**Robot lawn mower, all-wheel drive, with charging dock and satellite reference station**

**Who and why**
- Owners of sloping, bumpy gardens who don't want to bury a boundary wire.
- The mower finds its way by RTK satellite positioning, mows alone and returns to its dock. The reference station stands on a pole at the dock.

**Mowing**
- Cutting width at least 350 mm.
- Cutting height set by the mower itself, at least from 35 to 60 mm.
- No scuffed turf where it turns.

**Terrain**
- Slopes of 30 degrees, uphill and across.
- Steps of 45 mm.
- Travel speed at least 0.5 m/s.

**Size and mass**
- Mower no larger than 800 x 600 x 300 mm.
- Mower no heavier than 18 kg, as owners carry it.

**Power**
- 21.6 V battery, 49 W mean draw.
- 2 hours of mowing on a charge.

**Dock and station**
- The mower docks unaided when it arrives up to 20 mm off centre.
- The reference antenna stands at least 1.6 m above the lawn, over hedges and parked bicycles.

**Environment**
- Left outdoors all season in sun, rain and wet clippings, and hosed down by owners: IPX6.

**Safety**
- EN 50636-2-107 for robotic mowers.
- Blades stand still within 2 s of a press on the stop control or of the mower being lifted.
- It notices when it runs into something, from the front or the side.

**Volume**
- 30,000 sets a year.

**Shop and suppliers**
- An outdoor power equipment maker with the usual network: sheet metal, machining, welding, casting and forging houses, plastics and rubber moulders, gear and powder-metal makers, extruders, spring makers, coating, electronics assembly, and catalogue motors and bearings.

**Design reasoning**

**What slope and kerb ask of a wheel**

I budget 15 kg for the mower and 4 kg for dock, pole and station. On 30 degrees, 15 kg pulls back with 147 N x 0.5 = 74 N. Rolling in grass at a tenth of the wheel load adds 13 N. On 176 mm wheels that is 87 N x 0.088 m / 4 = 1.9 N m each.

A front wheel that carries a quarter of the weight and meets a 45 mm edge has its axle 77 mm behind that edge: 37 N x 0.077 m = 2.8 N m. So I want 2.5 N m continuous and 5 N m for moments, at 60 rpm, which is 0.55 m/s.

**Turning without tearing grass**

Four lugged tyres steered by speed difference are simplest, but with a wheelbase of 441 mm the front pair is dragged sideways in every turn. Steered front wheels avoid that, at the price of a steering drive and a wide turn.

I put omni wheels in front. Each has two rows of eight free rollers, half a pitch apart, so the nose swings sideways while the wheels still drive. Lugged tyres behind hold the line.

The price shows on a cross slope, where the front wheels give no side grip. With the centre of mass midway, the nose pulls downhill with 74 N x 0.22 m = 16 N m about the rear axle. The four motors at rated torque could oppose 4 x 28 N x 0.184 m = 21 N m, but only if wheels loaded with 32 N each grip with 28 N. The rear tyres, loaded with 64 N, can't hold 74 N sideways on grass, so the front wheels must be lugged and steered.

**A motor inside each wheel**

A bare 80 mm outrunner gives 0.6 N m, a third of what the slope needs. A planetary stage with 17 sun teeth and 79 ring teeth gives 4.65 times that, 2.8 N m before losses. Its carrier is fixed to the shaft and the ring turns the wheel, so the lead runs through the hollow shaft without slip rings.

At 5 N m each of the three planets carries 5 / (0.0395 x 3) = 42 N, or about 15 MPa at the root of an 8 mm wide tooth. Whether acetal lasts at that between sintered steel gears, bent both ways and warmed by the motor, has to be tested. The wheel runs on a 6002 and a 608 bearing, 75 mm apart, with the tyre's middle between them.

**A nose that follows the ground**

Four wheels on a rigid frame leave one in the air. A rocking front beam would cure that with one pivot, but wouldn't show that the mower has been lifted. I use two sprung arms that swing 9 degrees each way. That is 53 mm at the wheel, and I size it for a 50 mm step.

When the mower is lifted, the arms droop, and a Hall sensor over each arm reports it. A lift by the tail escapes them, so the rear axle needs sprung travel and a sensor too. The springs press with 34 N at mid-travel. A cast ledge ends the rise and a rib in the nose cover ends the droop.

**Two discs between the axles**

One 350 mm disc would leave 30 mm before and behind it for walls and guards between the axle beams. Two opposed discs need 205 mm of length and cancel their torque.

Their motors aren't timed, so blades in one plane must never cross. A lagging blade reaches 102.3 mm, so the discs would have to stand 204.6 mm apart and leave a thin uncut strip. Staggering them fore and aft lengthens the recess.

Instead the discs stand 198 mm apart with the left one 3 mm higher. The swept circles, 201.9 mm across, overlap by 3.9 mm. With 0.6 mm blades and 0.3 mm of end play, 2.1 mm stays between them when running. The two halves of a pass differ by 3 mm in height.

Each motor gives 0.18 N m at 2,800 rpm, or 53 W. Four pivoting blades per disc fold back from stones. A slotted steel comb guards each disc's outer edge and rises with it.

**Height setting in the wet**

One carrier holds both cutters on two guide rods, so a single worm motor and a Tr8 x 2 screw serve both. The cutters weigh about 20 N, and the drive is rated at 80 N and 4 mm/s. Worm and screw lock themselves, so no brake is needed. Rubber bellows close the gap between the moving motor cups and the chassis.

**Plastic body, metal load path**

At 30,000 a year moulds pay for themselves, so the body is moulded:
- ASA for most sunlit covers, PP for chassis and skirt.
- Glass-filled PA6 for rims, discs and lift carrier.

Axles, arms and hubs are die-cast A380. PP creeps under screws, so cast spigots pass through the deck. Washer screws tighten on them and nip the plastic by only 0.1 mm. One spigot of each four locates, one runs in a slot, and two are free, so moulding shrinkage can't jam them. Mouldings and castings are drafted, and the bearing seats are bored afterwards.

Blades, combs and the battery's strap are stamped. Motors, bearings, shaft seals, battery, sensors and plugs are bought.

**Leads and stopping**

A sealed box, partly over the battery, holds two boards, with slit grommets for the leads. Hub leads drop through deck and axle to a plug in each shaft. Battery and motors are sealed on their own, and the small boards under the shell are lacquered.

Four normally closed switches lie near the stop cap's rim, so one opens however the cap tilts. They run in series with a removable key. A break shorts the wheel motors at once and the slowed disc motors half a second later. Sprung bars in front and at both sides report bumps through Hall switches.

**Dock and pole**

Two fins catch the tail 25 mm off centre and lead it in to 1.5 mm. Posts stop it with the contact leaves pressed back 3.5 mm. The pole is two screwed tubes of 868 mm, since a single one would need a carton nearly 1.8 m long.

**Assembly and service**

Hubs are built first, on their shafts. The chassis then takes axles, lift, cutter motors, battery and box. Shell and skirt go on as one and are screwed from below. The suspension springs, wheels, bumper and covers follow, then discs and combs. Blades change from below, and a wheel comes off with four clamp screws and one plug. To open the box, covers and springs must come out first.

**Check against the brief**

- Cutting width: met, 399.9 mm.
- Cutting height: met, 30 to 70 mm, each disc within 1.5 mm of it.
- Size: met as drawn, about 700 x 530 x 258 mm over bumpers and stop cap. Steered wheels need more room beside the spring towers and inside the front bar. Whether the 100 mm of length and 70 mm of width still free are enough is to be checked.
- Mass: to be weighed. The budget is 15 kg, and the first build may come nearer 16 kg. That leaves 2 kg for steering, rear springs and a longer front bar.
- Speed: met, 0.55 m/s.
- 30 degree slope: torque is met at 15 kg, with 1.9 of 2.5 N m, and side grip missed. At 18 kg it takes 2.3 N m, so the motors' heat on a long climb is to be measured. Uphill the tyres must hold 87 N under a load of 127 N. Grip on wet grass, above all across the slope, is to be tested; if it falls short, the lugs must change.
- 45 mm step: the arms' travel is met, grip at the edge is to be tested. Below about 53 mm of cut the combs' rear screws hang low enough to catch an edge that one front wheel has climbed, so the lift must rise first.
- Scuffing: to be tested.
- Running time: met, 2.6 h. A pack of 4.5 Ah would hold 97 Wh, which at 49 W lasts 1.98 h, a minute short and with nothing in hand for ageing. Twelve 18650 cells of 3 Ah fit the same case and give 21.6 V x 6 Ah = 130 Wh. The 49 W itself holds only in light grass. For 2 h the pack allows 65 W, and the draw in dense grass has to be measured against that.
- Docking: the fins catch the tail 25 mm off centre. Whether it then slides across on its lugged tyres is to be tested.
- Antenna height: met, about 1.78 m.
- Stop within 2 s, IPX6 and the safety standard: to be tested; stopping on a tail lift is missed, and so is stopping when the controller itself fails, as a motor bridge may then trip and let its disc coast. Each disc needs a relay that brakes it through resistors without the controller. The resistors have to be worked out from the motor's constant and the disc's inertia.
- Sun and wet clippings: not shown. The PP skirt and dock plate and the PC stop cap and lenses need UV-stabilised grades, and clogging round discs and combs is to be tested.
- Bump sensing: partly met. The bars cover the middle 450 mm in front and 128 mm at each side. What meets a corner or a wheel must be seen by the ultrasonic sensors, which is to be tested. The front bar must span the full width and reach back round the steered wheels to the side bars, sprung sideways too.
- Weak spot: I estimate that a comb 3 mm under the blade screws would bend 0.6 mm per 10 N from below. It would touch them at about 50 N, close to the force that lifts that side of the mower, and a struck screw can throw its blade. So the combs hang 7 mm under the screws, at the price of 4 mm less room over the lawn. On their longer posts they bend 0.7 mm per 10 N and touch at about 100 N. The first machines must settle this.

**Side slip and blades that run on**

The model that follows doesn't yet have the steered front wheels, the sprung rear axle with its sensor, the full-width front bar or the discs' brake relays. All of them hold up release.

design.py (build123d, millimetres) builds the pieces and their assembly, and ends with product, the parts list, where each made piece names the folder of its shop programs. Its other words: bodies: what moves as one, the first standing still; joins: how the copies of a body hold; joints: a tree, each at 0 in the pose drawn; stops: copies that meet at the end of a range; couples: gears, screws, belts and cables; rolls: how it runs on the floor; springs: their two ends; cables: drawn only; order: each copy with the way it comes from, and how far; show: about six seconds of the product at work; along: threaded on before the wire is fixed; bends: pressed aside as the other moves; yearly: how many are made in a year; spec: the ratings, loads, sizes and flows of such a product; drives: what moves each axis. Part 1 of 5:

FILE: design.py
"""All-wheel-drive robot lawn mower, backed into its dock, with the RTK station on its pole.

The mower is drawn with X forward from the rear axle, Y to its left and Z up from the lawn.
Dock and station are drawn the same way, from the floor. Corners are (x, y) or (x, y, radius).
"""

import math
from functools import cache

from build123d import *


# ---- Running gear
WHEEL_R = 88
WHEELBASE = 441
HUB_Y = 140  # the hub motors' inner face
TREAD_Z = 12  # the dock plate, on which the rear wheels stand

# ---- Top shell
WALL = 3
SHELL_PLAN = [(-112, 46, 8), (-32, 76, 10), (68, 252, 8), (126, 258), (291, 258, 28), (376, 74, 8), (480, 62), (535, 44, 16)]
PLAN_Z = 150  # the height at which the plans hold
BELT = [(-140, 212), (-30, 208), (126, 161), (285, 123), (375, 141), (560, 106)]  # the seam between shell and skirt
CROWN_Y = (30, 54, 72, 90, 120, 175, 225, 255, 290)
CROWN = [  # x, width of the spine in per cent, heights on the centre line and at CROWN_Y
    (-135, 100, 222, 222, 221, 220, 219, 214, 200, 180, 165, 130),
    (-60, 100, 236, 235, 234, 232, 230, 223, 205, 186, 170, 130),
    (0, 100, 246, 245, 244, 242, 239, 233, 214, 192, 176, 130),
    (60, 100, 252, 251, 250, 248, 246, 239, 221, 201, 186, 130),
    (120, 100, 254, 253, 251, 249, 246, 239, 221, 200, 177, 120),
    (180, 100, 249, 248, 245, 242, 238, 231, 210, 185, 161, 108),
    (240, 100, 237, 236, 234, 229, 223, 216, 196, 169, 146, 98),
    (290, 100, 223, 222, 221, 215, 203, 194, 175, 152, 133, 92),
    (335, 100, 208, 207, 206, 199, 173, 163, 143, 120, 104, 70),
    (378, 102, 193, 192, 191, 184, 150, 136, 112, 92, 80, 55),
    (430, 96, 172, 171, 170, 163, 128, 110, 90, 72, 62, 40),
    (480, 88, 150, 149, 148, 141, 108, 90, 72, 56, 46, 28),
    (520, 76, 130, 129, 128, 122, 92, 74, 58, 44, 34, 18),
    (550, 66, 112, 111, 110, 105, 78, 62, 46, 32, 24, 10),
]
WING_FACET = [(-32, 76, 213), (68, 252, 183), (68, 90, 243)]
TAIL_FACET = [(-112, 46, 217), (-32, 76, 213), (-20, 58, 238)]
END_FACET = [(-112, -50, 217), (-112, 50, 217), (-103, 0, 229)]
SONARS = [((250, 51, 234), 0, 100), ((249, 121, 214), 60, 46)]  # face, bearing from straight ahead, length of its pod
SONAR_D, SLEEVE_D, POD_R, SCOOP_R = 16, 19, 15, 12.5
LENS_PLAN = [(58, 220, 1), (73, 247, 1), (124, 253, 1), (119, 239, 1)]
GATE_FLAT, LENS_GATE_ANGLE, WINDOW_GATE_ANGLE = 0.7, 39, 45  # a flat on a tip of each lens and pane keeps the gate's vestige clear of its seat
STOP_X, STOP_FLOOR, STOP_TRAVEL = 68, 240, 3
STOP_PLAN = [(-30, 33, 4), (-5, 52, 5), (38, 22, 4)]
STOP_PINS = [(30, 16), (-18, 34)]  # four switches lie near the cap's rim, so that one opens however the cap tilts
STOP_PAD, STOP_PRESS = 3.5, 2.3  # the silicone pads over them, and how far the cap presses these
ROUND_KEY, ROUND_KEY_D = (121, 47), 18
MODE_KEY = [(123, 1.5, 1.5), (139, 1.5, 1.5), (139, 19, 7.5), (123, 19, 7.5)]
RAIN_PIN, RAIN_SEAT = (167, 7), 247
RAIN_DISH, RAIN_DISH_Z = (8, 23, 3.9), 248.2
KEY_BOARD_Z, KEYPAD_Z = 226, 232.7  # their top faces
KEY_BOARD_PLAN, KEY_BOARD_SCREWS = [(40, 61, 3), (180, 61, 3)], [(48, 53), (92, 52), (153, 27)]
RAIN_CONTACT = 4  # the height of the sprung pins under the rain pins, as pressed
ANTENNA_X, ANTENNA_Z, ANTENNA_EAR = -26, 220, 34
LAMP_SCREW = (112, 206, 184)
SHELL_SCREWS = [(-40, 46, 216), (132, 165, 203), (302, 140, 158), (388, 34, 168)]  # chassis to shell
SKIRT_SCREWS = [(52, 122, 205), (82, 196, 188)]

# ---- Skirt and side bumpers
SKIRT_PLAN = [(-108, 43, 8), (-30, 65, 30), (88, 92, 10), (126, 256, 5), (290, 256, 27), (375, 73, 9), (479, 61), (535, 43, 15)]
SKIRT_DRAFT, SKIRT_WALL = 2, 3.5
HEM = [(-140, 121), (-33, 98), (92, 66), (560, 66)]  # the skirt's lower edge
CHIN = [(534, -50, 110), (534, 50, 110), (498, 0, 66)]
CHEEK = [(470, 64, 122), (535, 45, 110), (470, 56, 66)]
POCKET_X, POCKET_Y, POCKET_SILL = (136, 278), 236, 69
SIDE_BAR_X, SIDE_BAR_Z, SIDE_BAR_Y, SIDE_STEM, SIDE_TRAVEL = 207, 84, 265, 42, 4
RAIL_Y = SIDE_BAR_Y - SIDE_TRAVEL - 2  # a bar stands proud of its rail and of the shell even when it is pressed home
WING_RIB = (18, 100, 134)  # from x, to x, y
SWITCH_SCREW_X = 11
STEM_D, MAGNET_SEAT = 7, 6.2  # on every sprung cap and bar

# ---- Tail panel
PANEL_Z, PANEL_W, PANEL_H = 166, 44, 76
PANEL_SCREWS = [(-27.5, 0), (27.5, 0)]  # countersunk from outside, as the skirt's mould can't form bosses behind this wall
PORT = [(-6, -11, 2.5), (6, -11, 2.5), (6, 11, 2.5), (-6, 11, 2.5)]
KEY_AT, USB_AT = (-9, 20), (9, 20)
CHARGE_X, CHARGE_Y = 9, -4
PLUS_SIDE = 1  # the plus plate and the dock's plus contact both lie on the mower's left
CHARGE_PLATE = [(-7, -8, 1), (7, -8, 1), (7, 8, 1), (-7, 8, 1)]
WINDOW, TAIL_WINDOW_Y = [(-17, -6, 2), (17, -6, 2), (17, 6, 2), (-17, 6, 2)], -27
TAIL_BOARD_DEPTH, TAIL_BOARD_SCREWS = 12, [(-13, -16.5), (13, -16.5), (0, 2)]

# ---- Front suspension
PIVOT_Y, SWING = 16, 9  # 53 mm of travel at the wheel, for a 50 mm step
PIVOT_LOCK, ARM_MAGNET = (-18.75, PIVOT_Y, -11), (-10.5, 45, 10)  # a pivot's set screw and the lift sensor's magnet, from the axle's middle
TOWER_TOP, TOWER_H, TOWER_LEAN = (452, 108, 194), 42, 20
TOWER_FLAT = 17  # from a tower's axis: a flat faces the hub, whose ribs and screws turn past it with the arm fully raised
BRACKET_SCREWS = [(406, 156), (464, 135)]  # x and z on the nose's flank
BRACKET_THREAD = (10.5, 13)  # tapped, drilled
NOSE_RIBS, NOSE_RIB_T = [(418, 146), (452, 140)], 1.8  # x and lower edge: two ribs tie the flanks together between the brackets, over the leads
SPRING_TOP, SPRING_LENGTH = 22, 78

CLAMP_Y, CLAMP_SCREW_X, CLAMP_SCREW_Y = (86, 120), 12.5, (94.5, 111.5)
AXLE_CABLE_Y, LEAD_HOLE = 44, 10  # the hubs' and the bumper's plugs pass through deck and axles
AXLE_HALF = 15  # half the rear axle's width
AXLE_SCREW, BLOCK_SCREW = (20, 26), (19, 28)  # from their axle's middle
AXLE_SPIGOT, BLOCK_SPIGOT, DECK_NIP = 9, 7.6, 0.1  # cast spigots pass through the deck, locate the axles and take the screws' preload
SPIGOT_FIT, SPIGOT_FREE = 0.1, 1  # the play in the holes that locate, and what a slot or a clearance hole has more
AXLE_SINK = 2  # the rear axle's screws sit in two troughs of the deck, 3 clear of the battery
RISE_Y, RISE_HALF, DROOP_Y = (30.5, 34.5), 18, 48.5  # the arms' upper stops, cast in the pivot block, and their lower ones
BUFFER_AT, BUFFER_H = (452, 44.5), 6  # an arm meets its rubber buffer shortly before its upper stop
DROOP_HALF, DROOP_T = AXLE_HALF + 1, 2.6  # a lower stop reaches under both walls of its arm's channel

# ---- Hub motors
SHAFT_D, SHAFT_FLAT = 15, 6
MODULE, SUN_TEETH, PLANET_TEETH, RING_TEETH = 1, 17, 31, 79
PLANET_R, GEAR_Z, GEAR_W = MODULE * (SUN_TEETH + PLANET_TEETH) / 2, 57, 8
RING_D, RING_FIT, PLANET_PIN_D = 87.5, 0.09, 8
SUN_BOSS = (19.06, 53.2, 56.5)  # diameter, from, to
FLANGE_D, FLANGE_Z, DRUM_END = 122, (2, 8.5), 80
WHEEL_SCREW_R, WHEEL_SCREW_Z, CAP_SCREW_R, CAP_SCREW_Z = 53, 82.5, 32, 88
HALL_Z, HALL_SCREW_R = 24, 14
DRUM_BEARING_Z, END_FLOAT = 76, 0.2
ROTOR_SEAT, CARRIER_HUB, CARRIER_FIT = 9.98, 18, 0.04  # the rotor's bearings slide on and are bonded; the carrier is pressed on
HUB_SHAFT = [(SHAFT_D, CLAMP_Y[0] - HUB_Y), (18, 9), (16.05, 26), (12, 41), (ROTOR_SEAT, 43), (8, DRUM_BEARING_Z - END_FLOAT), (0, DRUM_BEARING_Z + 7)]  # each diameter, and where it starts
CABLE_BORE, CABLE_SLOT, CARRIER_FLATS = (7, 18), (6, 13, 19), (8, 65.5)
BELL_BORES = [(80.05, 36, 45), (18.99, 43, 56)]  # diameter, from, to: for the rotor, and for its bearings and the sun
DRUM_BORES = [(RING_D, 56, GEAR_Z + GEAR_W + 1), (21.99, DRUM_BEARING_Z - 1, DRUM_BEARING_Z + 7)]
COVER_BORES = [(31.99, 10, 0), (24, 1, -6)]
STATOR_Z, SLOTS, POLES = (27, 41), 18, 20
RING_R, COVER_RIBS = 64, 12  # the white rings, and the ribs on the inner covers

# ---- Omni wheels and tyres
ROLLERS, ROLLER_R, ROLLER_LENGTH, ROLLER_PIN, OMNI_HALF = 8, 73, 45, (4, 55), 18.5
OMNI_GATE = (52, -12)  # radius and angle
TYRE_MIDDLE, TYRE_WALL, LUGS, LUG_H = 44, 2.3, 12, 4
BEAD_D, BEAD_SQUEEZE, TYRE_STRETCH = 117.2, 0.5, 0.6  # the tyre is stretched on the rim, and the white ring clamps its bead
BEAD_KEYS, BEAD_KEY_R = 12, 61  # ribs of the rim drive it through notches in the bead

# ---- Chassis
DECK_Z, RIM_Z = 110, (52, 66)  # the deck's underside; the rim round the cutter recess
DECK_TOP = DECK_Z + WALL
RECESS = [(104, 80, 20), (132, 219, 14), (282, 219, 22), (352, 66, 20)]
RIM_W, RIM_GAP_LEAN = 17, 4  # the rim's ends lean under the decks, as the mould's halves shut along them
TAIL_DECK = [(-90, 34, 6), (-45, 55, 10), (112, 85)]
NOSE_DECK = [(340, 64), (470, 54, 6), (486, 27, 4), (515, 26, 6)]
RAIL_SCREWS, RAIL_SCREW_Y = (145, 208, 270), 228.5
TAIL_COVER_SCREWS, NOSE_COVER_SCREWS = [(-80, 32), (36, 56)], [(372, 0), (404, 38), (404, -38)]
TAIL_VENT, TAIL_DRAIN, NOSE_DIMPLE = (-82, 0), (0, 52), (388, 0)
SPINE_Y = 20  # the two ribs that run along the middle, over and under the deck
TAIL_FLOOR = [(-140, 116), (-25, 68), (120, 55)]
BATTERY = (-66, 74, 35, 118, 158)  # from x, to x, half width, from z, to z
STRAP_AT, BUMPER_CABLE_X = (-21, 47), 482

# ---- Cutters; z runs up from the blades
CUT_HEIGHT, CUT_RANGE = 50, (30, 70)
DISC_X, DISC_Y, DISC_R = 220, 99, 86
DISC_STEP = 3  # the blades' circles overlap on the centre line, so the left cutter stands this much higher and its blades pass over the right one's
BLADES, BLADE_R, BLADE = 4, 74, (40, 19, 0.6)
BLADE_BOSS_Z = 8.8
INSERT_BODY, INSERT_FLANGE = (5.6, 6), (8, 1)  # diameter and length. The inserts go in from below, and a blade screw's shoulder is tightened on the flange, not on the plastic
BLADE_OUT = 26.5  # from its pivot to its tip
BLADE_SHOULDER = 0.9  # a blade swings freely on it, but can't tip as far as the other disc's blades
DISC_SCREW_R, MOTOR_SCREW_R, MOTOR_Z = 13, 19, 32
CUTTER_COLLAR, CUTTER_FLATS = (12, 24, 28.5), 6.5  # the adapter is drawn against the shaft's collar and driven by two flats
BLADE_POCKET = [(-8, -12, 3), (7, -19, 1), (7, 19, 1), (-8, 12, 3)]  # about a blade's pivot
COMB_POST, COMB_Z, COMB_HOLE = (44, 105.5), -12, (28, 106.5)  # a comb hangs 7 under the blade screws, and bends that far at about 100 N from below
COMB_T, COMB_R, COMB_TURN, COMB_TIP = 2, 3, 90, 29.5  # every edge turns up past the blades, outside their circle
COMB_TINES = [(71.5, 78.5, 74), (84.5, 93.5, 62), (99.5, 112.5, 52)]  # from y, to y, and the x at which it turns up
COMB_ROOT, COMB_WINDOW, COMB_WALL = 26, 15, 47  # half lengths: to the slots, of the middle window, of the outer wall
GUARD_Z, GASKET, GASKET_BEAD = 25, 1.5, 0.4
CUP_FLOOR = MOTOR_Z - WALL
BLADE_SCREW = [(0, -3), (3.2, -3), (5, -1), (5, 0), (3, 0), (3, BLADE_SHOULDER), (2, BLADE_SHOULDER), (2, 7.6), (1.6, 8), (0, 8)]
WELL_TOP, BELLOWS_SCREW_R = 140, 49.5
GUIDE, GUIDE_Z, CARRIER_Z = (-42, 28), (121, 197), 113
CARRIER_RIBS, CARRIER_RIB_T = [(14, DISC_Y - 28.5), (22, DISC_Y - 22.5), (30, DISC_Y - 10.5)], 2.4  # x and half length: they end over the cups' walls, and keep the discs from tilting toward each other
CARRIER_DRAIN, CARRIER_DRAIN_D, CARRIER_DAM = (-36.5, 42), 8, (-35.5, 67)  # rain drips off the keypad into the tray's rear bay: two dams keep it from the motors' cups, and two holes let it out
LIFT_LEAD, LIFT_SCREWS = 2, [(-8, 9), (25, 9)]
LIFT_MAGNET = (GUIDE[0] * 0.72, GUIDE[1] * 0.72 - 12)
GUIDE_ROD = [(8, 0), (0, GUIDE_Z[1] - GUIDE_Z[0])]
ROD_THREAD = (10, 13)  # M4 in both ends: tapped, drilled
GEARBOX_TOP = DECK_TOP + 21.5

# ---- Front bumper
BUMPER_Z, BUMPER_W, BUMPER_H = 96, 450, 49
BUMPER_X, BUMPER_DEPTH, BUMPER_TRAVEL, BUMPER_STEM = 547, 41, 5, 150
BUMPER_SCREWS, BUMPER_SENSOR = (60, 192), 110
NECK_X, NECK_Z, BUMPER_PIN_Y, BUMPER_PIN_OUT = 465, 76, 27, 8  # the neck's end bears on the pivot block
NECK_SCREW, NECK_TOP = (505, 14), 100
FRAME_T, CARRIER_W, CARRIER_FRONT, SPRING_FLOOR = 3, 410, 24, 16

# ---- Electronics box
BOX = (24, 160, 64)  # from x, to x, half width
BOX_Z, BOX_FOOT = (163, 200), 150
BOX_SCREWS, LID_SCREWS, LID_T = [(54, 48), (140, 48)], [(19.5, 30), (62, 68.5), (152, 68.5), (164.5, 48)], 4
SEAL_LINE, SEAL, SEAL_GROOVE = -2, (2, 3), (3.8, 2)  # their inner edge, from the box's outer face; width and height of the sponge cord and of its groove
BOARD_T, BOARD_X, BOARD_Y, BOARD_SCREWS = 1.6, (29, 155), 42, [(36, 35), (151, 18)]
DRIVE_BOARD_Z, SPACER = 169.5, 16
PLUG_X, PLUG_Y, PLUG_RISE = (78, 98, 118, 138), BOARD_Y - 4, 3.7  # 11.5 is free behind each plug, which needs 7 to come out
HEADER_X, SOCKET_H, PIN_DEPTH = 62, 8.5, 6  # the header's pins stand so deep in the socket under the main board
MAIN_BOARD_Z = DRIVE_BOARD_Z + BOARD_T + SPACER
PLUG_Z = [z + BOARD_T + PLUG_RISE for z in (DRIVE_BOARD_Z, MAIN_BOARD_Z)]
LEADS, LEAD_GRIP, SLIT = ((4, 5, 5, 4), (3, 3, 3, 3)), 0.9, 0.1  # the leads of the lower and upper plugs, their holes' share of that, and the knife cut to each hole
VENT_AT = (50, 0)
PLUG_PITCH, PEG_INSET, PEG_Y, COAX_AT = 3, 2.15, PLUG_Y - 2.6, (PLUG_X[3], 4 - PLUG_Y)  # for Molex Micro-Fit 43045 sockets, and an SMA socket
PLUG_WAYS = {"Charge plug": 4, "Switch plug": 6, "Board plug": 8, "Pack plug": 10, "Panel plug": 12}  # plugs of one size share one pin-out, so that a swapped lead does no harm
DRIVE_PLUGS = ["Board plug"] * 5 + ["Pack plug"] + ["Board plug"] * 2  # the left edge from back to front, then the right
MAIN_PLUGS = ["Panel plug"] + ["Switch plug"] * 3 + ["Charge plug", "Panel plug", "Switch plug"]

# ---- Where the leads meet the small boards, each in its own frame
KEY_LEAD, SONAR_SOCKETS, LAMP_SOCKET = (70, 50), [(172, 26), (172, 40)], (172, 53)
HALL_LEAD, LAMP_LEAD, TAIL_LEADS, DOCK_LEAD = 34, 8, [(0, 30.5), (15, 7)], (0, -47)
STATION_SOCKET, PATCH_LEAD = -22, 10

# ---- Dock
PLATE_PLAN = [(-262, 120, 20), (-205, 228, 20), (218, 246, 22), (218, 88, 10), (160, 56, 10)]
RAMP_X = 150
DOCK_SIDE = [(-232, TREAD_Z), (-98, TREAD_Z), (-55, 303), (-136, 296)]
DOCK_HALF, DOCK_SCREWS = 113, [(-215, 120), (-118, 120)]
CAP_SCREWS, NICHE_DEPTH, CONTACT_Z = [(22, 80), (60, 80)], 62, 178
DOCK_BOARD_SCREWS, DOCK_BOARD_DEPTH = [(-32, -44), (32, -44), (0, 18)], 14
CONTACT_PAD, CONTACT_SCREW_Y, CONTACT_LEAD, DOCK_WINDOW_Y = 13.55, 37, (CHARGE_X, 43.5), -36
CONTACT = (8, 0.5, 1.5, [16, 30, 30, -75, 6])  # width, thickness, bend radius, runs and bends
CONTACT_HOLE, CONTACT_STROKE = 9, 3.5  # a leaf is drawn as the docked mower holds it: pressed back so far from its free form, with 3 N
TAIL_STOP = (29, -3, 29.6)  # two posts, level with the contacts, stop the mower's tail
FUNNEL_Y, FUNNEL = 2, [(43, -1), (45.2, 30), (48.6, 42), (70, 63), (95, 63), (95, -1)]  # two fins catch the tail 25 off centre and lead it in to 1.5
LEAD_CLIP = (-215, 10)
GROUND_SCREWS = [(-186, 196), (134, 212), (134, -212)]
PEDESTAL = [(-242, -199), (-150, -199), (-150, -134), (-234, -134, 8), (-258, -160)]  # a ribbed box, as deep as the pole's ear, ties this to the wheel stop
PEDESTAL_SCREWS = [(-218, -146.5), (-180, -186.5)]  # two more ground screws take the pole's load into the lawn
PLATE_FIELD = [(-84, 32), (-84, 222, 4), (118, 222, 4), (118, 198, 4), (144, 198, 4), (144, 32)]  # the line round the tread on each side

# ---- Pole and station; the station's z runs from its rim, its x from the pole
POLE_AT, POLE_D, POLE_Z, EAR_H = (-242, -191), 32, (62, 1800), 32
PRONG_Z, PRONG_OUT, PRONG_WAYS = 50, 95, (-138, -66)
PRONG_D, PRONG_BEND, PRONG_SEAT = 10, 15, 9
TUBE_WALL, TUBE_GAP = 1, 2
TUBE_LENGTH = (POLE_Z[1] - POLE_Z[0] - TUBE_GAP) / 2
SPIGOT_D, SPIGOT = POLE_D - 2 * TUBE_WALL - 0.2, 9  # what is welded into a tube's end
FOOT = [(24, 10), (POLE_D - 0.4, EAR_H + 0.4), (SPIGOT_D, POLE_Z[0]), (0, POLE_Z[0] + SPIGOT)]
FOOT_TAPER, FOOT_FLATS, FOOT_FIT = 0.5, (19, 20), 0.06  # its peg is tight in the ear, and two flats (across, up to) keep the station from turning
FOOT_THREAD, FOOT_WASHER = (14, 17), (24, 8.4, 2)  # M8, tapped and drilled: the screw clamps the socket's floor between peg and ISO 7093 washer
FOOT_BORE = (20, 42)  # it is hollow down to this height
POLE_END = [(POLE_D - 0.4, 0), (SPIGOT_D, TUBE_GAP / 2), (0, TUBE_GAP / 2 + SPIGOT)]
BAND_Z, STATION_Z = 1581, 1763
HEAD_X, HEAD_R, WHIP_X = 195, 94, 226
LEAD_X, GLAND_Z, PLUG_TOP = 53, -88, -217
CLAMP_Z, CLAMP_DEPTH, CLAMP_BOLT = -62, 32, (47, 36)
CLAMP_PLAN = (120, 104, 12)
BOLT_SEAT, NUT_SEAT, SADDLE_DEPTH = 22, 10, 26
POLE_SLEEVE, CLAMP_BORE = (35.6, 31.2), 35.4  # a rubber sleeve, squeezed by a fifth
ARM_SEAM = [(-20, -36), (HEAD_X - HEAD_R - 8, 0), (400, 0)]  # the parting between housing and dome
ARM_FLOOR = [(0, -96), (260, -44)]
STATION_ANTENNA_Z = 14
ARM_SCREW_Z, STATION_BOARD_Z, STATION_SCREW_R, DOME_SCREW_R = (-42, -68), -22, 42, 74

# ---- Coil springs
SUSPENSION_SPRING = (24, 2.2, 10, 93, SPRING_LENGTH)  # across, wire, active coils, free and fitted length: 34 N carries the nose at mid-travel, and only a wheel in the air reaches the lower stop
BUMPER_SPRING = (10.5, 0.9, 7, 29, 22.5)
STOP_SPRING = (10.5, 0.8, 5, 20, 15.5)

# ---- Thread-forming screws in plastics: shank, pilot hole, clearance hole, boss
BIG, SMALL = (4.2, 3.4, 4.6, 9), (2.9, 2.3, 3.2, 6.4)

# ---- Inside corners of stiff mouldings, about half the wall
ROOT_R, THIN_ROOT_R, RIB_ROOT_R = 1.5, 1.2, 0.8


# ================================================================ Shapes that many pieces share

ADD, CUT, KEEP = Mode.ADD, Mode.SUBTRACT, Mode.INTERSECT
SIDES = (1, -1)  # left, right


def tan(angle):
    return math.tan(math.radians(angle))


def polar(radius, angle):
    return radius * math.cos(math.radians(angle)), radius * math.sin(math.radians(angle))


def around(radius, count, start=0):
    return [polar(radius, start + 360 * k / count) for k in range(count)]


def flipped(points):
    return [(p[0], -p[1], *p[2:]) for p in points]


def pairs(points):
    """Each place on the left and on the right."""
    return [q for p in points for q in (p, *flipped([p]))]


def both(half):
    """A symmetric outline from its left half, listed from back to front."""
    return flipped(half) + half[::-1]


def rect(x0, x1, y0, y1, r=0):
    return [(x0, y0, r), (x1, y0, r), (x1, y1, r), (x0, y1, r)]


def centred(length, width, r=0):
    return rect(-length / 2, length / 2, -width / 2, width / 2, r)


def height(line, x):
    (x0, z0), (x1, z1) = next((a, b) for a, b in zip(line, line[1:]) if x <= b[0])
    return z0 + (z1 - z0) * (x - x0) / (x1 - x0)


def outline(corners, z=0, grow=0):
    """A closed wire with rounded corners, moved outward by grow."""
    spots = [Vector(c[0], c[1], z) for c in corners]
    hand = math.copysign(1, sum(a.cross(b).Z for a, b in zip(spots, spots[1:] + spots[:1])))
    runs = []
    for k, corner in enumerate(corners):
        u, v = (spots[k] - spots[k - 1]).normalized(), (spots[(k + 1) % len(spots)] - spots[k]).normalized()
        tip = spots[k] + Vector(u.Y + v.Y, -u.X - v.X) * (hand * grow / (1 + u.dot(v)))
        if len(corner) < 3 or not corner[2]:
            runs.append([tip])
            continue
        turn = math.acos(u.dot(v))
        radius = max(corner[2] + grow * math.copysign(1, hand * u.cross(v).Z), 0.2)
        leg = radius * math.tan(turn / 2)
        runs.append([tip - u * leg, tip + (v - u).normalized() * radius * (1 / math.cos(turn / 2) - 1), tip + v * leg])
    edges = []
    for run, following in zip(runs, runs[1:] + runs[:1]):
        edges += [Edge.make_three_point_arc(*run)] if len(run) == 3 else []
        edges.append(Edge.make_line(run[-1], following[0]))
    return Wire(edges)


def sketch(corners, z=0, grow=0):
    return Face(outline(corners, z, grow))


def section(profile):
    """A half section (radius, z) to revolve about Z."""
    return Plane.XZ * sketch(profile)


def ruled(wires):
    """A loft with straight sides; where they are flat, they are true planes."""
    def true(face):
        corners = [Vector(v) for v in face.vertices()]
        if face.geom_type != GeomType.BSPLINE or any(e.geom_type == GeomType.CIRCLE for e in face.edges()):
            return face
        a, b, c, d = corners
        flat = abs((b - a).cross(c - a).normalized().dot(d - a)) < 1e-7
        return Face(Wire.make_polygon([e @ 0 for e in face.outer_wire().order_edges()])) if flat else face

    return Solid(Shell([true(face) for face in Solid.make_loft(wires, ruled=True).faces()]))


def tiers(corners, *levels):
    """A ruled loft of one outline through levels (z, grow)."""
    return ruled([outline(corners, z, grow) for z, grow in levels])


def drafted(corners, z0, z1, draft=1, grow=0):
    """A prism that narrows from z0 toward z1."""
    return tiers(corners, (z0, grow), (z1, grow - abs(z1 - z0) * tan(draft)))


def edges_at(edges, z):
    return [edge for edge in edges if all(abs((edge @ t).Z - z) < 0.01 for t in (0, 0.5))]


def rounded(solid, z, radius):
    """A solid with its edges at the height z rounded."""
    return solid.fillet(radius, edges_at(solid.edges(), z))


def cone(d, z0, z1, draft=1, at=(0, 0)):
    """A round pin or hole, d across at z0, that narrows toward z1."""
    base, length = Plane((at[0], at[1], z0), x_dir=(1, 0, 0), z_dir=(0, 0, z1 - z0)), abs(z1 - z0)
    return Solid.make_cone(d / 2, d / 2 - length * tan(draft), length, base) if draft else Solid.make_cylinder(d / 2, length, base)


def rod(d, z0, z1, at=(0, 0)):
    return cone(d, z0, z1, 0, at)


def block(x0, x1, y0, y1, z0, z1):
    return Solid.make_box(abs(x1 - x0), abs(y1 - y0), abs(z1 - z0), Plane((min(x0, x1), min(y0, y1), min(z0, z1))))


def rib(a, b, thick, z0, z1, draft=0.6):
    """A rib from a to b, thick at its root z0."""
    side = Vector(a[1] - b[1], b[0] - a[0]).normalized() * thick / 2
    return drafted([(p[0] + s * side.X, p[1] + s * side.Y) for p, s in ((a, 1), (b, 1), (b, -1), (a, -1))], z0, z1, draft)


def across(corners, y0, y1):
    """An outline (x, z) drawn along Y."""
    return Solid.extrude(Pos(0, y0, 0) * section(corners), (0, y1 - y0, 0))


def under(line, lift=0):
    """All that lies under a line (x, z)."""
    return across([(x, z + lift) for x, z in line] + [(line[-1][0], -200), (line[0][0], -200)], -400, 400)


def past(points, up=1, sink=0):
    """All that lies over (or under) the plane through three points, which is moved in by sink."""
    a, b, c = map(Vector, points)
    normal = (b - a).cross(c - a).normalized()
    normal *= math.copysign(1, normal.Z * up)
    return Plane(a - normal * sink, z_dir=normal) * block(-900, 900, -900, 900, 0, 500)


def facing(at, way, x=None):
    """The place whose Z points along way."""
    return Plane(at, x_dir=x, z_dir=way).location


def other_hand(shape):
    return shape.mirror(Plane.XZ)


def pillar(at, root, top, screw=BIG, wall=2.5):
    """A hollow screw pillar and its well. The screw's head bears one wall short of top."""
    way, head = math.copysign(1, top - root), 2 * screw[0] + 1.2
    seat = top - way * wall
    well = cone(head, seat, root - way * 12, -0.8, at) + cone(screw[2], seat - way, top + way, 0, at)
    return cone(head + 2 * wall - 0.4, top, root, -0.8, at), well


def boss(at, top, root, screw=BIG, depth=15):
    """A screw boss and its pilot hole, which opens at top."""
    way = math.copysign(1, root - top)
    lead = cone(screw[0] + 0.8, top - way * 0.3, top + way * 0.5, 45, at)
    return cone(screw[3], top, root, -0.6, at), cone(screw[1] + 0.1, top, top + way * depth, 0.5, at) + lead


# ================================================================ Shell and skirt


def smooth(points):
    """Twice as many points, on the cubic B-spline of a control polygon."""
    def blend(row):
        return [row[0], *((a + b * 4 + c) / 6 for a, b, c in zip(row, row[1:], row[2:])), row[-1]]

    corners = [points[0], *((a + b * 6 + c) / 8 for a, b, c in zip(points, points[1:], points[2:])), points[-1]]
    return blend([p for corner, a, b in zip(corners, points, points[1:]) for p in (corner, (a + b) / 2)] + corners[-1:])


@cache
def crown(sink=0):
    """The sculpted top, lofted through the CROWN rows, and sunk square to itself."""
    rows = []
    for x, spine, top, *heights in CROWN:
        half = [Vector(x, y * (spine / 100 if y < 100 else 1), z) for y, z in zip(CROWN_Y, heights)]
        rows.append(smooth([Vector(p.X, -p.Y, p.Z) for p in half[::-1]] + [Vector(x, 0, top)] + half))
    net = list(zip(*map(smooth, zip(*rows))))
    last_i, last_j = len(net) - 1, len(net[0]) - 1

    def sunk(i, j):
        along, over = net[min(i + 1, last_i)][j] - net[max(i - 1, 0)][j], net[i][min(j + 1, last_j)] - net[i][max(j - 1, 0)]
        return net[i][j] - along.cross(over).normalized() * sink

    steps = list(range(last_j + 1))
    skin = Shell.make_loft([Wire([Edge.make_spline([sunk(i, j) for j in steps], parameters=steps)]) for i in range(last_i + 1)]).face()
    return Solid.extrude(skin, (0, 0, -250))


def shell_walls(sink=0):
    return tiers(both(SHELL_PLAN), *((z, (PLAN_Z - z) * tan(1) - sink) for z in (95, 270)))


def sonar_places():
    """Each sensor's face, with Z along its beam, which rises 2 degrees, and its pod's length."""
    return [(facing((x, s * y, z), (*polar(1, s * bearing), tan(2)), (*polar(1, s * bearing - 90), 0)), length) for (x, y, z), bearing, length in SONARS for s in SIDES]


def arch(radius, z, drop=0, flare=25):
    """A round top with flaring legs, across Z, as the section of a pod (Y is down) or, turned over, of a scoop."""
    (x, y), leg = polar(radius, flare), 26
    left, right = Vector(-x, drop - y, z), Vector(x, drop - y, z)
    feet = [right, right + Vector(leg * tan(flare), leg), left + Vector(-leg * tan(flare), leg), left]
    return Wire([Edge.make_three_point_arc(left, (0, drop - radius, z), right), *(Edge.make_line(a, b) for a, b in zip(feet, feet[1:]))])


def pod(length, sink=0):
    return Solid.make_loft([arch(POD_R - 1 - sink, -sink), arch(POD_R - 1 - sink, -length / 2, -length / 45), arch(POD_R - 4 - sink, -length * 1.1, length / 30)])


def scoop(sink=0):
    return Rot(0, 0, 180) * ruled([arch(SCOOP_R + sink, -sink, 0, 12), arch(SCOOP_R + sink, 125, -10, 12)])


@cache
def faceted(sink=0):
    """The shell's outer form, or with sink its hollow."""
    form = crown(sink) & shell_walls(sink)
    facets = past(WING_FACET, sink=sink) & past(TAIL_FACET, sink=sink)
    return (form - facets - other_hand(facets) - past(END_FACET, sink=sink)).solid()


@cache
def hull(sink=0):
    """The form with the sensors' pods and scoops."""
    form = faceted(sink)
    for place, length in sonar_places():
        form = form + place * pod(length, sink) - place * scoop(sink)
    return form.solid()


def flank(x, z, side=1, sink=0):
    """A place on the nose's flank, with Z outward."""
    (x0, y0, _), (x1, y1) = SHELL_PLAN[5:7]
    out = Vector(y0 - y1, x1 - x0).normalized()
    spot = Vector(x, height([(x0, y0), (x1, y1)], x) + ((PLAN_Z - z) * tan(1) - sink) / out.Y, z)
    return facing((spot.X, side * spot.Y, z), (out.X, side * out.Y, tan(1)))


def lens_window(side, grow=0):
    return drafted(LENS_PLAN if side > 0 else flipped(LENS_PLAN), 160, 205, -1, grow - 0.3)


def key_prisms(z0, z1, draft, grow=0):
    return [*(cone(ROUND_KEY_D + 2 * grow, z0, z1, draft, at) for at in pairs([ROUND_KEY])), *(drafted(key, z0, z1, draft, grow) for key in (MODE_KEY, flipped(MODE_KEY)))]


def stop_switches():
    return pairs([(STOP_X + x, y) for x, y in STOP_PINS])


def shell_ports():
    """What side cores form: the forward sensors' bores, and the holes for the spring brackets' screws."""
    bores = [(place, cone(SLEEVE_D - 0.4, -WALL - 1, 1, -3)) for place, _ in sonar_places()[:2]]
    return bores + [(flank(x, z, s), cone(4.3, -WALL - 0.5, 0.5, -8)) for x, z in BRACKET_SCREWS for s in SIDES]


@cache
def top_shell_body():
    stop = Pos(STOP_X, 0, 0)
    roof = lambda x, y: max(at.Z for at, _ in faceted(WALL).find_intersection_points(Axis((x, y, 0), (0, 0, 1))))
    posts = [boss((x, y), z, 260, BIG, roof(x, y) - z - 0.5) for x, y, z in pairs(SHELL_SCREWS + SKIRT_SCREWS)]
    small = [(*at, KEY_BOARD_Z) for at in pairs(KEY_BOARD_SCREWS)] + pairs([LAMP_SCREW]) + [(ANTENNA_X + s * ANTENNA_EAR, 0, ANTENNA_Z) for s in SIDES]
    posts += [boss((x, y), z, 260, SMALL, roof(x, y) - z - 0.5) for x, y, z in small]
    with BuildPart() as fittings:
        add([post for post, _ in posts])
        add(stop * drafted(both(STOP_PLAN), STOP_FLOOR - WALL, 260, -1, 0.6 + 2.4))
        add([cone(6, 238, 260, -1, at) for at in pairs([RAIN_PIN])])
        add(key_prisms(KEYPAD_Z, 260, -0.6, 2))
        add([rib((x, -TOWER_TOP[1]), (x, TOWER_TOP[1]), NOSE_RIB_T, roof(x, 0) + 1, z) for x, z in NOSE_RIBS])
    with BuildPart() as p:
        add(hull())
        add(hull(WALL) - fittings.part, mode=CUT)
        add(under(BELT), mode=CUT)
        add([hole for _, hole in posts], mode=CUT)
        add(stop * tiers(both(STOP_PLAN), (STOP_FLOOR, 0.6), (247.5, 0.8), (256, 4.5)), mode=CUT)
        add([rod(5.6, 230, 245, at) for at in stop_switches()], mode=CUT)
        add(key_prisms(KEYPAD_Z - 1, 260, 1, 0.6), mode=CUT)
        add([rod(2.6, 230, 260, at) + cone(4.8, RAIN_SEAT, 260, -1, at) for at in pairs([RAIN_PIN])], mode=CUT)
        add(Pos(RAIN_PIN[0], 0) * drafted(centred(*RAIN_DISH), RAIN_DISH_Z, RAIN_DISH_Z + 3, -20), mode=CUT)
        add([lens_window(s) for s in SIDES], mode=CUT)
        fillet([edge for x, z in NOSE_RIBS for edge in p.edges() if all(abs(v.X - x) < NOSE_RIB_T for v in edge.vertices()) and edge.center().Z > z + 1], RIB_ROOT_R)
    return p.part


def make_top_shell():
    with BuildPart() as p:
        add(top_shell_body())
        add([place * port for place, port in shell_ports()], mode=CUT)
        add([place * rod(SLEEVE_D, -WALL - 1, 1) for place, _ in sonar_places()[2:]], mode=CUT)
        add(rod(STEM_D + 0.6, 230, 245, (STOP_X, 0)), mode=CUT)
    return p.part


def gate_flat(lens, way, draft):
    """The plane that takes the tip off a lens."""
    tip, _ = lens.closest_points(Vertex(lens.center() + way * 1000))
    return Plane(tip - way * GATE_FLAT, z_dir=way + Vector(0, 0, tan(draft)))


def make_lens(side=1):
    """The red side light, flush with the shell."""
    with BuildPart() as p:
        add(faceted() & lens_window(1, -0.06))
        add([faceted(WALL), under(BELT)], mode=CUT)
        split(bisect_by=gate_flat(p.part, Vector(polar(-1, LENS_GATE_ANGLE)), -1), keep=Keep.BOTTOM)
        if side < 0:
            mirror(about=Plane.XZ, mode=Mode.REPLACE)
    return p.part


def make_left_lens():
    return make_lens(1)


def make_right_lens():
    return make_lens(-1)


def skirt_form(sink=0):
    form = tiers(both(SKIRT_PLAN), *((z, (z - PLAN_Z) * tan(SKIRT_DRAFT) - sink) for z in (50, 225)))
    cheek = past(CHEEK, -1, sink) & block(430, 560, 0, 100, 40, 240)
    return (form - past(CHIN, -1, sink) - cheek - other_hand(cheek)).solid()


def side_pocket(side, sink=0):
    """The recess for a side bar, down past its sill."""
    (x0, x1), y = POCKET_X, POCKET_Y
    pocket = drafted([(x0 - 9, y + 36), (x0 + 3, y, 2), (x1 - 3, y, 2), (x1 + 9, y + 36)], 55, 175, SKIRT_DRAFT, sink + 1)
    pocket -= past([(x0, y + 20, height(BELT, x0) - 7), (x1, y + 20, height(BELT, x1) - 7), (x0, y, height(BELT, x0) - 20)], sink=-sink)
    return pocket if side > 0 else other_hand(pocket)


def on_tail(z=PANEL_Z):
    """A place on the tail's outer face: Z to the rear, Y up."""
    return facing((SKIRT_PLAN[0][0] - (z - PLAN_Z) * tan(SKIRT_DRAFT), 0, z), (-1, 0, -tan(SKIRT_DRAFT)), (0, -1, 0))


def on_pocket(side):
    """A place on the side pocket's back wall: Z outward."""
    return facing((SIDE_BAR_X, side * (POCKET_Y - 1 + (SIDE_BAR_Z - 55) * tan(SKIRT_DRAFT)), SIDE_BAR_Z), (0, side, -tan(SKIRT_DRAFT)), (-side, 0, 0))


def charge_poles(frame):
    """The side of the frame's own X on which plus lies, then that of minus. Tail and niche face each other, so they differ."""
    plus = PLUS_SIDE * round(Plane(frame).x_dir.Y)
    return plus, -plus


def skirt_ports():
    """Side cores: the tail panel's window and screw holes, and each pocket with the holes for the bar's stems and its switch's screw."""
    pin = lambda d, at: cone(d, -SKIRT_WALL - 0.5, 0.5, -3, at)
    window = drafted(centred(PANEL_W, PANEL_H, 3), -SKIRT_WALL - 0.5, 0.5, -3, -0.15)
    pins = [pin(SMALL[2], (-SWITCH_SCREW_X, 0)), *(pin(STEM_D + 0.4, (s * SIDE_STEM, 0)) for s in SIDES)]
    pocket = lambda s: (on_pocket(s).inverse() * side_pocket(s) & block(-99, 99, POCKET_SILL - SIDE_BAR_Z, 99, -9, 22)).fuse(*pins)
    return [(on_tail(), block(-31, 31, -40, 40, 0, 1).fuse(window, *(pin(SMALL[2], at) + cone(6.5, 0.5, -1.4, 45, at) for at in PANEL_SCREWS))), *((on_pocket(s), pocket(s)) for s in SIDES)]


@cache
def skirt_body():
    wing = [(-24, 62), (-24, 88), (69, 250, 7), (128, 256), (133, 250), (100, 62)]
    pillars = [pillar((x, y), height(BELT, x) - 8, z) for x, y, z in pairs(SKIRT_SCREWS)]
    with BuildPart() as wings:
        add([tiers(plan, (150, -1), (215, 0)) for plan in (wing, flipped(wing))])
        add(under(BELT, -SKIRT_WALL), mode=CUT)
    with BuildPart() as p:
        add(skirt_form())
        add(wings.part)
        add([rib((WING_RIB[0], s * WING_RIB[2]), (WING_RIB[1], s * WING_RIB[2]), 3, 205, 150) - under(BELT, -16) for s in SIDES])
        add(skirt_form(SKIRT_WALL).cut(*(side_pocket(s, SKIRT_WALL) for s in SIDES)), mode=CUT)
        add(under(BELT), mode=KEEP)
        add(under(HEM), mode=CUT)
        for x, width, top in ((0, 42, 134), (WHEELBASE, 50, 117)):  # arches for the axles
            add(across([(x - width / 2 - 14, top - 66), (x - width / 2, top, 8), (x + width / 2, top, 8), (x + width / 2 + 14, top - 66)], -110, 110), mode=CUT)
        add(Pos(470, 0, 0) * Rot(0, 0, 90) * across([(-38, 60), (-34.5, 102, 3), (34.5, 102, 3), (38, 60)], -80, 0), mode=CUT)  # for the bumper's neck
        add([post - under(BELT, -WALL / 2) for post, _ in pillars])
        add([well for _, well in pillars], mode=CUT)
    return p.part


def make_skirt():
    with BuildPart() as p:
        add(skirt_body())
        add([place * port for place, port in skirt_ports()], mode=CUT)
    return p.part

def make_stop_cap():
    rim, plan = STOP_FLOOR + STOP_TRAVEL, both(STOP_PLAN)
    with BuildPart() as p:
        add(tiers(plan, (rim, 0.2), (252, 0), (258, -3.6)))
        add(rounded(tiers([(x, y, 7) for x, y, _ in plan], (rim - 1, -2.2), (251.3, -2.4), (255.5, -4.9)), 255.5, THIN_ROOT_R), mode=CUT)
        add(cone(STEM_D - 0.3, STOP_FLOOR - WALL, 256, -0.5))
        fillet(p.edges(Select.NEW), RIB_ROOT_R)
        add([cone(4.4, KEYPAD_Z + STOP_PAD + STOP_TRAVEL - STOP_PRESS, 256, -0.5, at) for at in pairs(STOP_PINS)])
        add(boss((0, 0), STOP_FLOOR - WALL, 256, SMALL, 17)[1], mode=CUT)
    return p.part


def make_keypad():
    """A silicone mat with four flush keys. It roofs the whole key board against the rain that runs in round keys and stop cap."""
    roof, wall, web = both(KEY_BOARD_PLAN), both([(43, 43, 3), (102, 43, 3), (108, 59, 3), (134, 59, 3), (144, 22, 3)]), KEYPAD_Z - 1.5
    with BuildPart() as p:
        add(drafted(roof, KEY_BOARD_Z - 3, KEYPAD_Z, 2, 2.2))
        add(drafted(roof, KEY_BOARD_Z - 4, web, 2, 0.7), mode=CUT)
        add(drafted(wall, web + 0.5, KEY_BOARD_Z) - drafted(wall, KEY_BOARD_Z - 1, web + 1, 1, -1.5))
        add(key_prisms(web + 0.5, 256, 1))
        add([cone(7, web + 0.5, KEYPAD_Z + STOP_PAD, 5, at) for at in stop_switches()])
        add(Pos(0, 0, 0.4) * crown(), mode=KEEP)
        add(cone(15, web + 0.5, web - 2.2, 5, (STOP_X, 0)))
        add(cone(12.4, KEYPAD_Z + 1, web - 0.8, 5, (STOP_X, 0)), mode=CUT)  # a closed cup for the head of the stop cap's screw
        add([rod(d, web - 1, KEYPAD_Z + 1, at) for d, spots in ((6, KEY_BOARD_SCREWS), (2.1, [RAIN_PIN])) for at in pairs(spots)], mode=CUT)  # tight on bosses and pins
    return p.part


def make_rain_pin():
    tip = KEY_BOARD_Z + RAIN_CONTACT - RAIN_SEAT
    with BuildPart() as p:
        revolve(section([(0, tip), (1.22, tip), (1.22, 0), (2.2, 0), (2.2, 1.8, 0.6), (0, 1.8)]), Axis.Z)
    return p.part


def make_sonar_sleeve():
    r = SONAR_D / 2 - 0.25  # stretched over the sensor
    with BuildPart() as p:
        revolve(section([(r, 1.2), (11, 1.2, 0.6), (11, 0), (SLEEVE_D / 2 + 0.2, 0), (SLEEVE_D / 2 + 0.2, -10), (8.8, -13), (6, -13), (6, -11.5), (r, -11.5)]), Axis.Z)
    return p.part


def make_side_bar():
    """A sprung side bumper; Z runs outward from the pocket's back wall."""
    plan, face = centred(128, 28, 7), SIDE_BAR_Y - POCKET_Y
    with BuildPart() as p:
        add(tiers(plan, (SIDE_TRAVEL, 0), (face - 4, -0.5), (face, -4)))
        add(rounded(tiers(plan, (SIDE_TRAVEL - 1, -2.4), (face - 5, -2.9), (face - 2.5, -4.7)), face - 2.5, THIN_ROOT_R), mode=CUT)
        add([cone(STEM_D - 0.3, -SKIRT_WALL, face - 2, -0.5, (s * SIDE_STEM, 0)) for s in SIDES])
        add([Pos(s * SIDE_STEM, 0) * rib(polar(6, a), polar(-6, a), 1.4, face - 2, BUMPER_SPRING[4]) for s in SIDES for a in (0, 90)])  # the springs' seats
        add([cone(3.4, -SKIRT_WALL - 1, -1, 1, (s * SIDE_STEM, 0)) + cone(SMALL[1] + 0.1, -1.5, face - 4, 0.5, (s * SIDE_STEM, 0)) for s in SIDES], mode=CUT)
        add(cone(9, SIDE_TRAVEL + 1, face - 2, -0.6))
        add(rod(MAGNET_SEAT, SIDE_TRAVEL, SIDE_TRAVEL + 4) + cone(5, SIDE_TRAVEL + 3, face - 2.5), mode=CUT)  # the magnet's seat
    return p.part


def make_tail_panel():
    """Carries the key, the USB cap, the charge plates and the infrared window; Z runs to the rear, Y up."""
    face = centred(PANEL_W, PANEL_H, 3)
    posts = [boss(at, -TAIL_BOARD_DEPTH, -2, SMALL, 9.5) for at in TAIL_BOARD_SCREWS]
    posts += [(cone(SMALL[3], -SKIRT_WALL - 1, -TAIL_BOARD_DEPTH, 1, at), boss(at, -SKIRT_WALL, -20, SMALL, 7)[1]) for at in PANEL_SCREWS]
    with BuildPart() as p:
        add(drafted(centred(PANEL_W + 20, PANEL_H + 6, 6), -SKIRT_WALL, -SKIRT_WALL - 2, 2))
        add(drafted(face, -SKIRT_WALL, 0, 2, -0.2))
        add(rounded(drafted(centred(PANEL_W, PANEL_H, 4), -WALL - 3, -2.5, 2, -2.4), -2.5, RIB_ROOT_R), mode=CUT)
        add(Pos(*KEY_AT) * drafted(PORT, -2, -10, 1, 1.8))
        add([post for post, _ in posts])
        add([hole for _, hole in posts], mode=CUT)
        add([Pos(*KEY_AT) * rounded(drafted(PORT, 1, -8), -8, RIB_ROOT_R), Pos(*USB_AT) * drafted(PORT, 1, -4), *window_seat(TAIL_WINDOW_Y)], mode=CUT)
        add([Pos(s * CHARGE_X, CHARGE_Y) * (drafted(CHARGE_PLATE, 0.5, -0.6, 2, 0.15) + rod(3, -4, 0)) for s in SIDES], mode=CUT)
    return p.part


def window_seat(y):
    return [Pos(0, y) * drafted(WINDOW, 1, -1.2, 2, 0.12), Pos(0, y) * drafted(WINDOW, 0, -5, 2, -1.5)]


def make_infrared_window():
    with BuildPart() as p:
        add(drafted(WINDOW, 0, -1.2, 2))
        split(bisect_by=gate_flat(p.part, Vector(polar(1, WINDOW_GATE_ANGLE)), -2), keep=Keep.BOTTOM)
    return p.part


def make_safety_key():
    """A rubber plug, tight in its port, with a lip to pull it by."""
    with BuildPart() as p:
        add(rounded(drafted(PORT, 0, -8, 1, 0.3), -8, THIN_ROOT_R))
        add(drafted(PORT, 0, 1.4, 10, 0.8))
        add(drafted(PORT, -9, -1, 1, -1.8), mode=CUT)
        add(cone(8.8, -8, -0.5, -1))
        add(rod(5.5, -9, -5) + cone(4, -9, -1, 2), mode=CUT)  # stretched over the magnet
    return p.part


def make_usb_cap():
    with BuildPart() as p:
        add(drafted(PORT, 0, 1.4, 10, 0.8))
        add(drafted(PORT, 0, -3.5, 1, 0.3))
        add(drafted(PORT, -4, -0.4, 2, -1.5), mode=CUT)
    return p.part


def make_charge_plate():
    with BuildPart() as p:
        extrude(sketch(CHARGE_PLATE), 0.8)
    return p.part


def bracket_place(side=1):
    """The foot of a spring tower, with Z along it."""
    x, y, z = TOWER_TOP
    return Pos(x, side * y, z) * Rot(0, TOWER_LEAN, 0) * Pos(0, 0, -TOWER_H)


@cache
def bracket_casting():
    plan, inboard = [(-60, -38, 1), (52, -51, 1), (1, 34, 19)], rect(-70, 70, -70, TOWER_FLAT)
    with BuildPart() as p:
        add(drafted(plan, 0, -5, 3))
        add(rib((-46, -35.5), (41, -44.8), 11, -4, -15, 2) & drafted(plan, 0, -16, 3, -0.8))
        add(cone(36, -4, -12, 2))
        revolve(section([(0, -1), (18.2, -1), (17, 22), (14.5, 26), (0, 26)]), Axis.Z)
        add(tiers(centred(13, 20, 4), (25, 0.6), (TOWER_H - 4, 0), (TOWER_H, -3)))
        add(drafted(inboard, 0, TOWER_H + 1, 3.5) + drafted(inboard, 0, -16, 2), mode=KEEP)
        add(cone(29.5, -13, SPRING_TOP, 2.5), mode=CUT)
        add(drafted(centred(8, 14, 2), SPRING_TOP - 1, TOWER_H - 4, 3), mode=CUT)
        add([drafted(window, 1, -6, 3) for window in ([(-41, -28, 1), (-12, -31, 1), (-22, -9, 1)], [(33, -36, 1), (21, -14, 1), (2, -32, 1)])], mode=CUT)
        add(bracket_place().inverse() * shell_walls(), mode=CUT)
    return p.part


def make_spring_bracket(side=1):
    with BuildPart() as p:
        add(bracket_casting())
        add([bracket_place().inverse() * flank(x, z) * (rod(4, -1, BRACKET_THREAD[0]) + drilled(3.3, 0, BRACKET_THREAD[1])) for x, z in BRACKET_SCREWS], mode=CUT)
        if side < 0:
            mirror(about=Plane.XZ, mode=Mode.REPLACE)
    return p.part


def make_left_bracket():
    return make_spring_bracket(1)


def make_right_bracket():
    return make_spring_bracket(-1)


# ================================================================ Hub motors and wheels (Z along the axle, outward)


def gear(teeth, tip, root, thick):
    """Involute teeth at 20 degrees, the first on +X; thick is a tooth's thickness on the pitch circle."""
    pitch = MODULE * teeth / 2
    base = pitch * math.cos(math.radians(20))

    def unwound(r):
        angle = math.acos(min(base / r, 1))
        return math.degrees(math.tan(angle) - angle)

    def half(r):
        return math.degrees(thick / 2 / pitch) + unwound(pitch) - unwound(r)

    edges, foot = [], max(root, base)
    for k in range(teeth):
        mid = 360 * k / teeth
        flanks = [[polar(r, mid + s * half(r)) for r in (foot, (foot + tip) / 2, tip)] for s in (-1, 1)]
        feet = [polar(root, mid + s * half(root)) for s in (-1, 1)]
        edges += [Edge.make_three_point_arc(*f) for f in flanks] + [Edge.make_line(flanks[0][2], flanks[1][2])]
        edges += [Edge.make_line(a, f[0]) for a, f in zip(feet, flanks) if root < base]
        edges.append(Edge.make_line(feet[1], polar(root, mid + 360 / teeth - half(root))))
    return Face(Wire(edges))


def spur(teeth):
    return gear(teeth, MODULE * (teeth / 2 + 1), MODULE * (teeth / 2 - 1.25), MODULE * (math.pi / 2 - 0.1))


def stepped(steps, chamfer=0.4):
    """The half section of a shaft, with a chamfer on every outer corner."""
    profile = [(0, steps[0][1])]
    for (d, z0), (after, z1), (before, _) in zip(steps, steps[1:], [(0, 0), *steps]):
        profile += [(d / 2 - chamfer, z0), (d / 2, z0 + chamfer)] if d > before else [(d / 2, z0)]
        profile += [(d / 2, z1 - chamfer), (d / 2 - chamfer, z1)] if d > after else [(d / 2, z1)]
    return profile + [(0, steps[-1][1])]


def drilled(d, z0, z1):
    """A blind hole from z0, full to z1, with the drill's point."""
    point = math.copysign(d / 2 / tan(59), z1 - z0)
    return Solid.revolve(section([(0, z0), (d / 2, z0), (d / 2, z1), (0, z1 + point)]), 360, Axis.Z)


def make_hub_shaft():
    start, (width, z0, z1) = HUB_SHAFT[0][1], CABLE_SLOT
    with BuildPart() as p:
        revolve(section(stepped(HUB_SHAFT)), Axis.Z)
        add(drilled(CABLE_BORE[0], start - 1, CABLE_BORE[1]), mode=CUT)
        add(block(-9, 9, -9, -SHAFT_FLAT, start - 1, CLAMP_Y[1] + 1 - HUB_Y), mode=CUT)
        add([block(-6, 6, s * CARRIER_FLATS[0] / 2, s * 6, CARRIER_FLATS[1], DRUM_BEARING_Z) for s in SIDES], mode=CUT)
        with BuildSketch(Plane.XZ):
            with Locations((0, (z0 + z1) / 2)):
                SlotCenterToCenter(z1 - z0, width, rotation=90)
        extrude(amount=-10, mode=CUT)
    return p.part


def make_sun_gear():
    with BuildPart() as p:
        add(rod(*SUN_BOSS))
        extrude(Pos(0, 0, SUN_BOSS[2]) * spur(SUN_TEETH), GEAR_Z + GEAR_W - SUN_BOSS[2], dir=(0, 0, 1))
        add(rod(10.6, 50, 70), mode=CUT)
    return p.part


def make_planet_gear():
    with BuildPart() as p:
        extrude(spur(PLANET_TEETH), GEAR_W, dir=(0, 0, 1))
        add([cone(24, z, z + s * 3.5, 2) - cone(12.6, z, z + s * 3.5, -2) for z, s in ((-1, 1), (GEAR_W + 1, -1))], mode=CUT)
        add(cone(11.6, 0.1, -0.8, 10))  # a thrust collar
        add([rod(PLANET_PIN_D + 0.2, -1, GEAR_W + 1), cone(PLANET_PIN_D + 1, -0.8, 0.5, 22)], mode=CUT)
    return p.part


def make_ring_gear():
    gaps = gear(RING_TEETH, MODULE * (RING_TEETH / 2 + 1.25), MODULE * (RING_TEETH / 2 - 0.85), MODULE * (math.pi / 2 + 0.1))
    with BuildPart() as p:
        with BuildSketch(Plane.XY.offset(GEAR_Z)):
            Circle((RING_D + RING_FIT) / 2)
            add(gaps, mode=CUT)
        extrude(amount=GEAR_W + 1)
    return p.part


def make_planet_carrier():
    """Its long hub is pressed onto the shaft's two flats, so that the ring and the drum turn."""
    (flats, z), end = CARRIER_FLATS, DRUM_BEARING_Z - END_FLOAT
    with BuildPart() as p:
        extrude(sketch([(*at, 7) for at in around(PLANET_R + 14, 3)], z), 3, dir=(0, 0, 1))
        add(rod(CARRIER_HUB, z + 3, end))
        add([rod(PLANET_PIN_D, GEAR_Z, z, at) for at in around(PLANET_R, 3)])
        add(rod(ROTOR_SEAT - CARRIER_FIT, z - 1, end + 1) & Pos(0, 0, z - 1) * block(-6, 6, (CARRIER_FIT - flats) / 2, (flats - CARRIER_FIT) / 2, 0, 15), mode=CUT)
    return p.part


@cache
def bell_casting():
    (big, z0, z1), (small, seat, top) = BELL_BORES
    with BuildPart() as p:
        revolve(section([(42.6, z0), (42.2, top, 2), (small / 2 - 0.15, top), (small / 2 - 0.45, seat), (8.2, seat), (8.1, 42), (12, 42), (12.5, 53, 1),
                         (38, 53, 1), (38.4, z1), (big / 2 - 0.45, z1), (big / 2 - 0.15, z0)]), Axis.Z)
    return p.part


def make_rotor_bell():
    with BuildPart() as p:
        add(bell_casting())
        add([rod(*bore) for bore in BELL_BORES], mode=CUT)
    return p.part


@cache
def drum_casting():
    (mouth, back), (_, _, shoulder), (bore, _, floor) = FLANGE_Z, *DRUM_BORES
    with BuildPart() as p:
        revolve(section([(45.2, mouth), (FLANGE_D / 2, mouth), (FLANGE_D / 2 - 0.3, back), (48, back), (47.1, DRUM_END, 1.5), (14.4, DRUM_END, 1), (14, floor + 4, 1.5), (0, floor + 4),
                         (0, floor + 1), (8.5, floor + 1), (8.6, floor), (bore / 2 - 0.45, floor), (bore / 2 - 0.15, DRUM_BEARING_Z), (14, DRUM_BEARING_Z), (15, DRUM_END - 3), (41.5, DRUM_END - 3, 1), (42, shoulder),
                         (RING_D / 2 - 0.45, shoulder), (RING_D / 2 - 0.15, GEAR_Z), (44.1, GEAR_Z - 0.5)]), Axis.Z)
        add([cone(6.4, CAP_SCREW_Z - 2, DRUM_END - 1, -2, at) for at in around(CAP_SCREW_R, 6)])
        add([cone(2.6, CAP_SCREW_Z - 2, DRUM_END - 2, 1.5, at) for at in around(CAP_SCREW_R, 6)], mode=CUT)
        add(drafted(rect(FLANGE_D / 2 - 1.7, FLANGE_D, -20, 20), mouth - 1, back + 1, -0.9), mode=CUT)  # the flat at which the gate is trimmed
    return p.part


def make_hub_drum():
    with BuildPart() as p:
        add(drum_casting())
        add([rod(*bore) for bore in DRUM_BORES], mode=CUT)
        add([rod(4, 0, 9, at) for at in around(WHEEL_SCREW_R, 12)], mode=CUT)
    return p.part


@cache
def cover_casting():
    (big, _, seat), (small, _, floor), face = *COVER_BORES, FLANGE_Z[0]
    with BuildPart() as p:
        revolve(section([(8.3, -8), (15, -8, 1), (16, -3), (24, -1), (FLANGE_D / 2 - 0.2, -1, 1), (FLANGE_D / 2, face), (48.8, face), (48.7, face - 1.15), (46.8, face - 1.15), (46.7, face),
                         (45.05, face), (44.9, face + 3), (42.6, face + 3), (42.4, face), (19.6, face, 1), (19.2, 9), (big / 2 - 0.15, 9), (big / 2 - 0.45, seat),
                         (small / 2 - 0.15, seat), (small / 2 - 0.45, floor), (8.4, floor)]), Axis.Z)
        with PolarLocations(0, COVER_RIBS, 180 / COVER_RIBS):
            add(ruled([outline(rect(14, 47, -1.2, 1.2), -0.5), outline(rect(14, 44, -0.9, 0.9), -3.6)]))
        add([cone(4.7, -1, face, 3, at) for at in around(WHEEL_SCREW_R, 6, 30)], mode=CUT)
        add(block(FLANGE_D / 2 - 0.8, FLANGE_D, -20, 20, -2, face + 1), mode=CUT)  # the flat at which the gate is trimmed
    return p.part


def make_hub_cover():
    with BuildPart() as p:
        add(cover_casting())
        add([rod(*bore) for bore in COVER_BORES], mode=CUT)
    return p.part
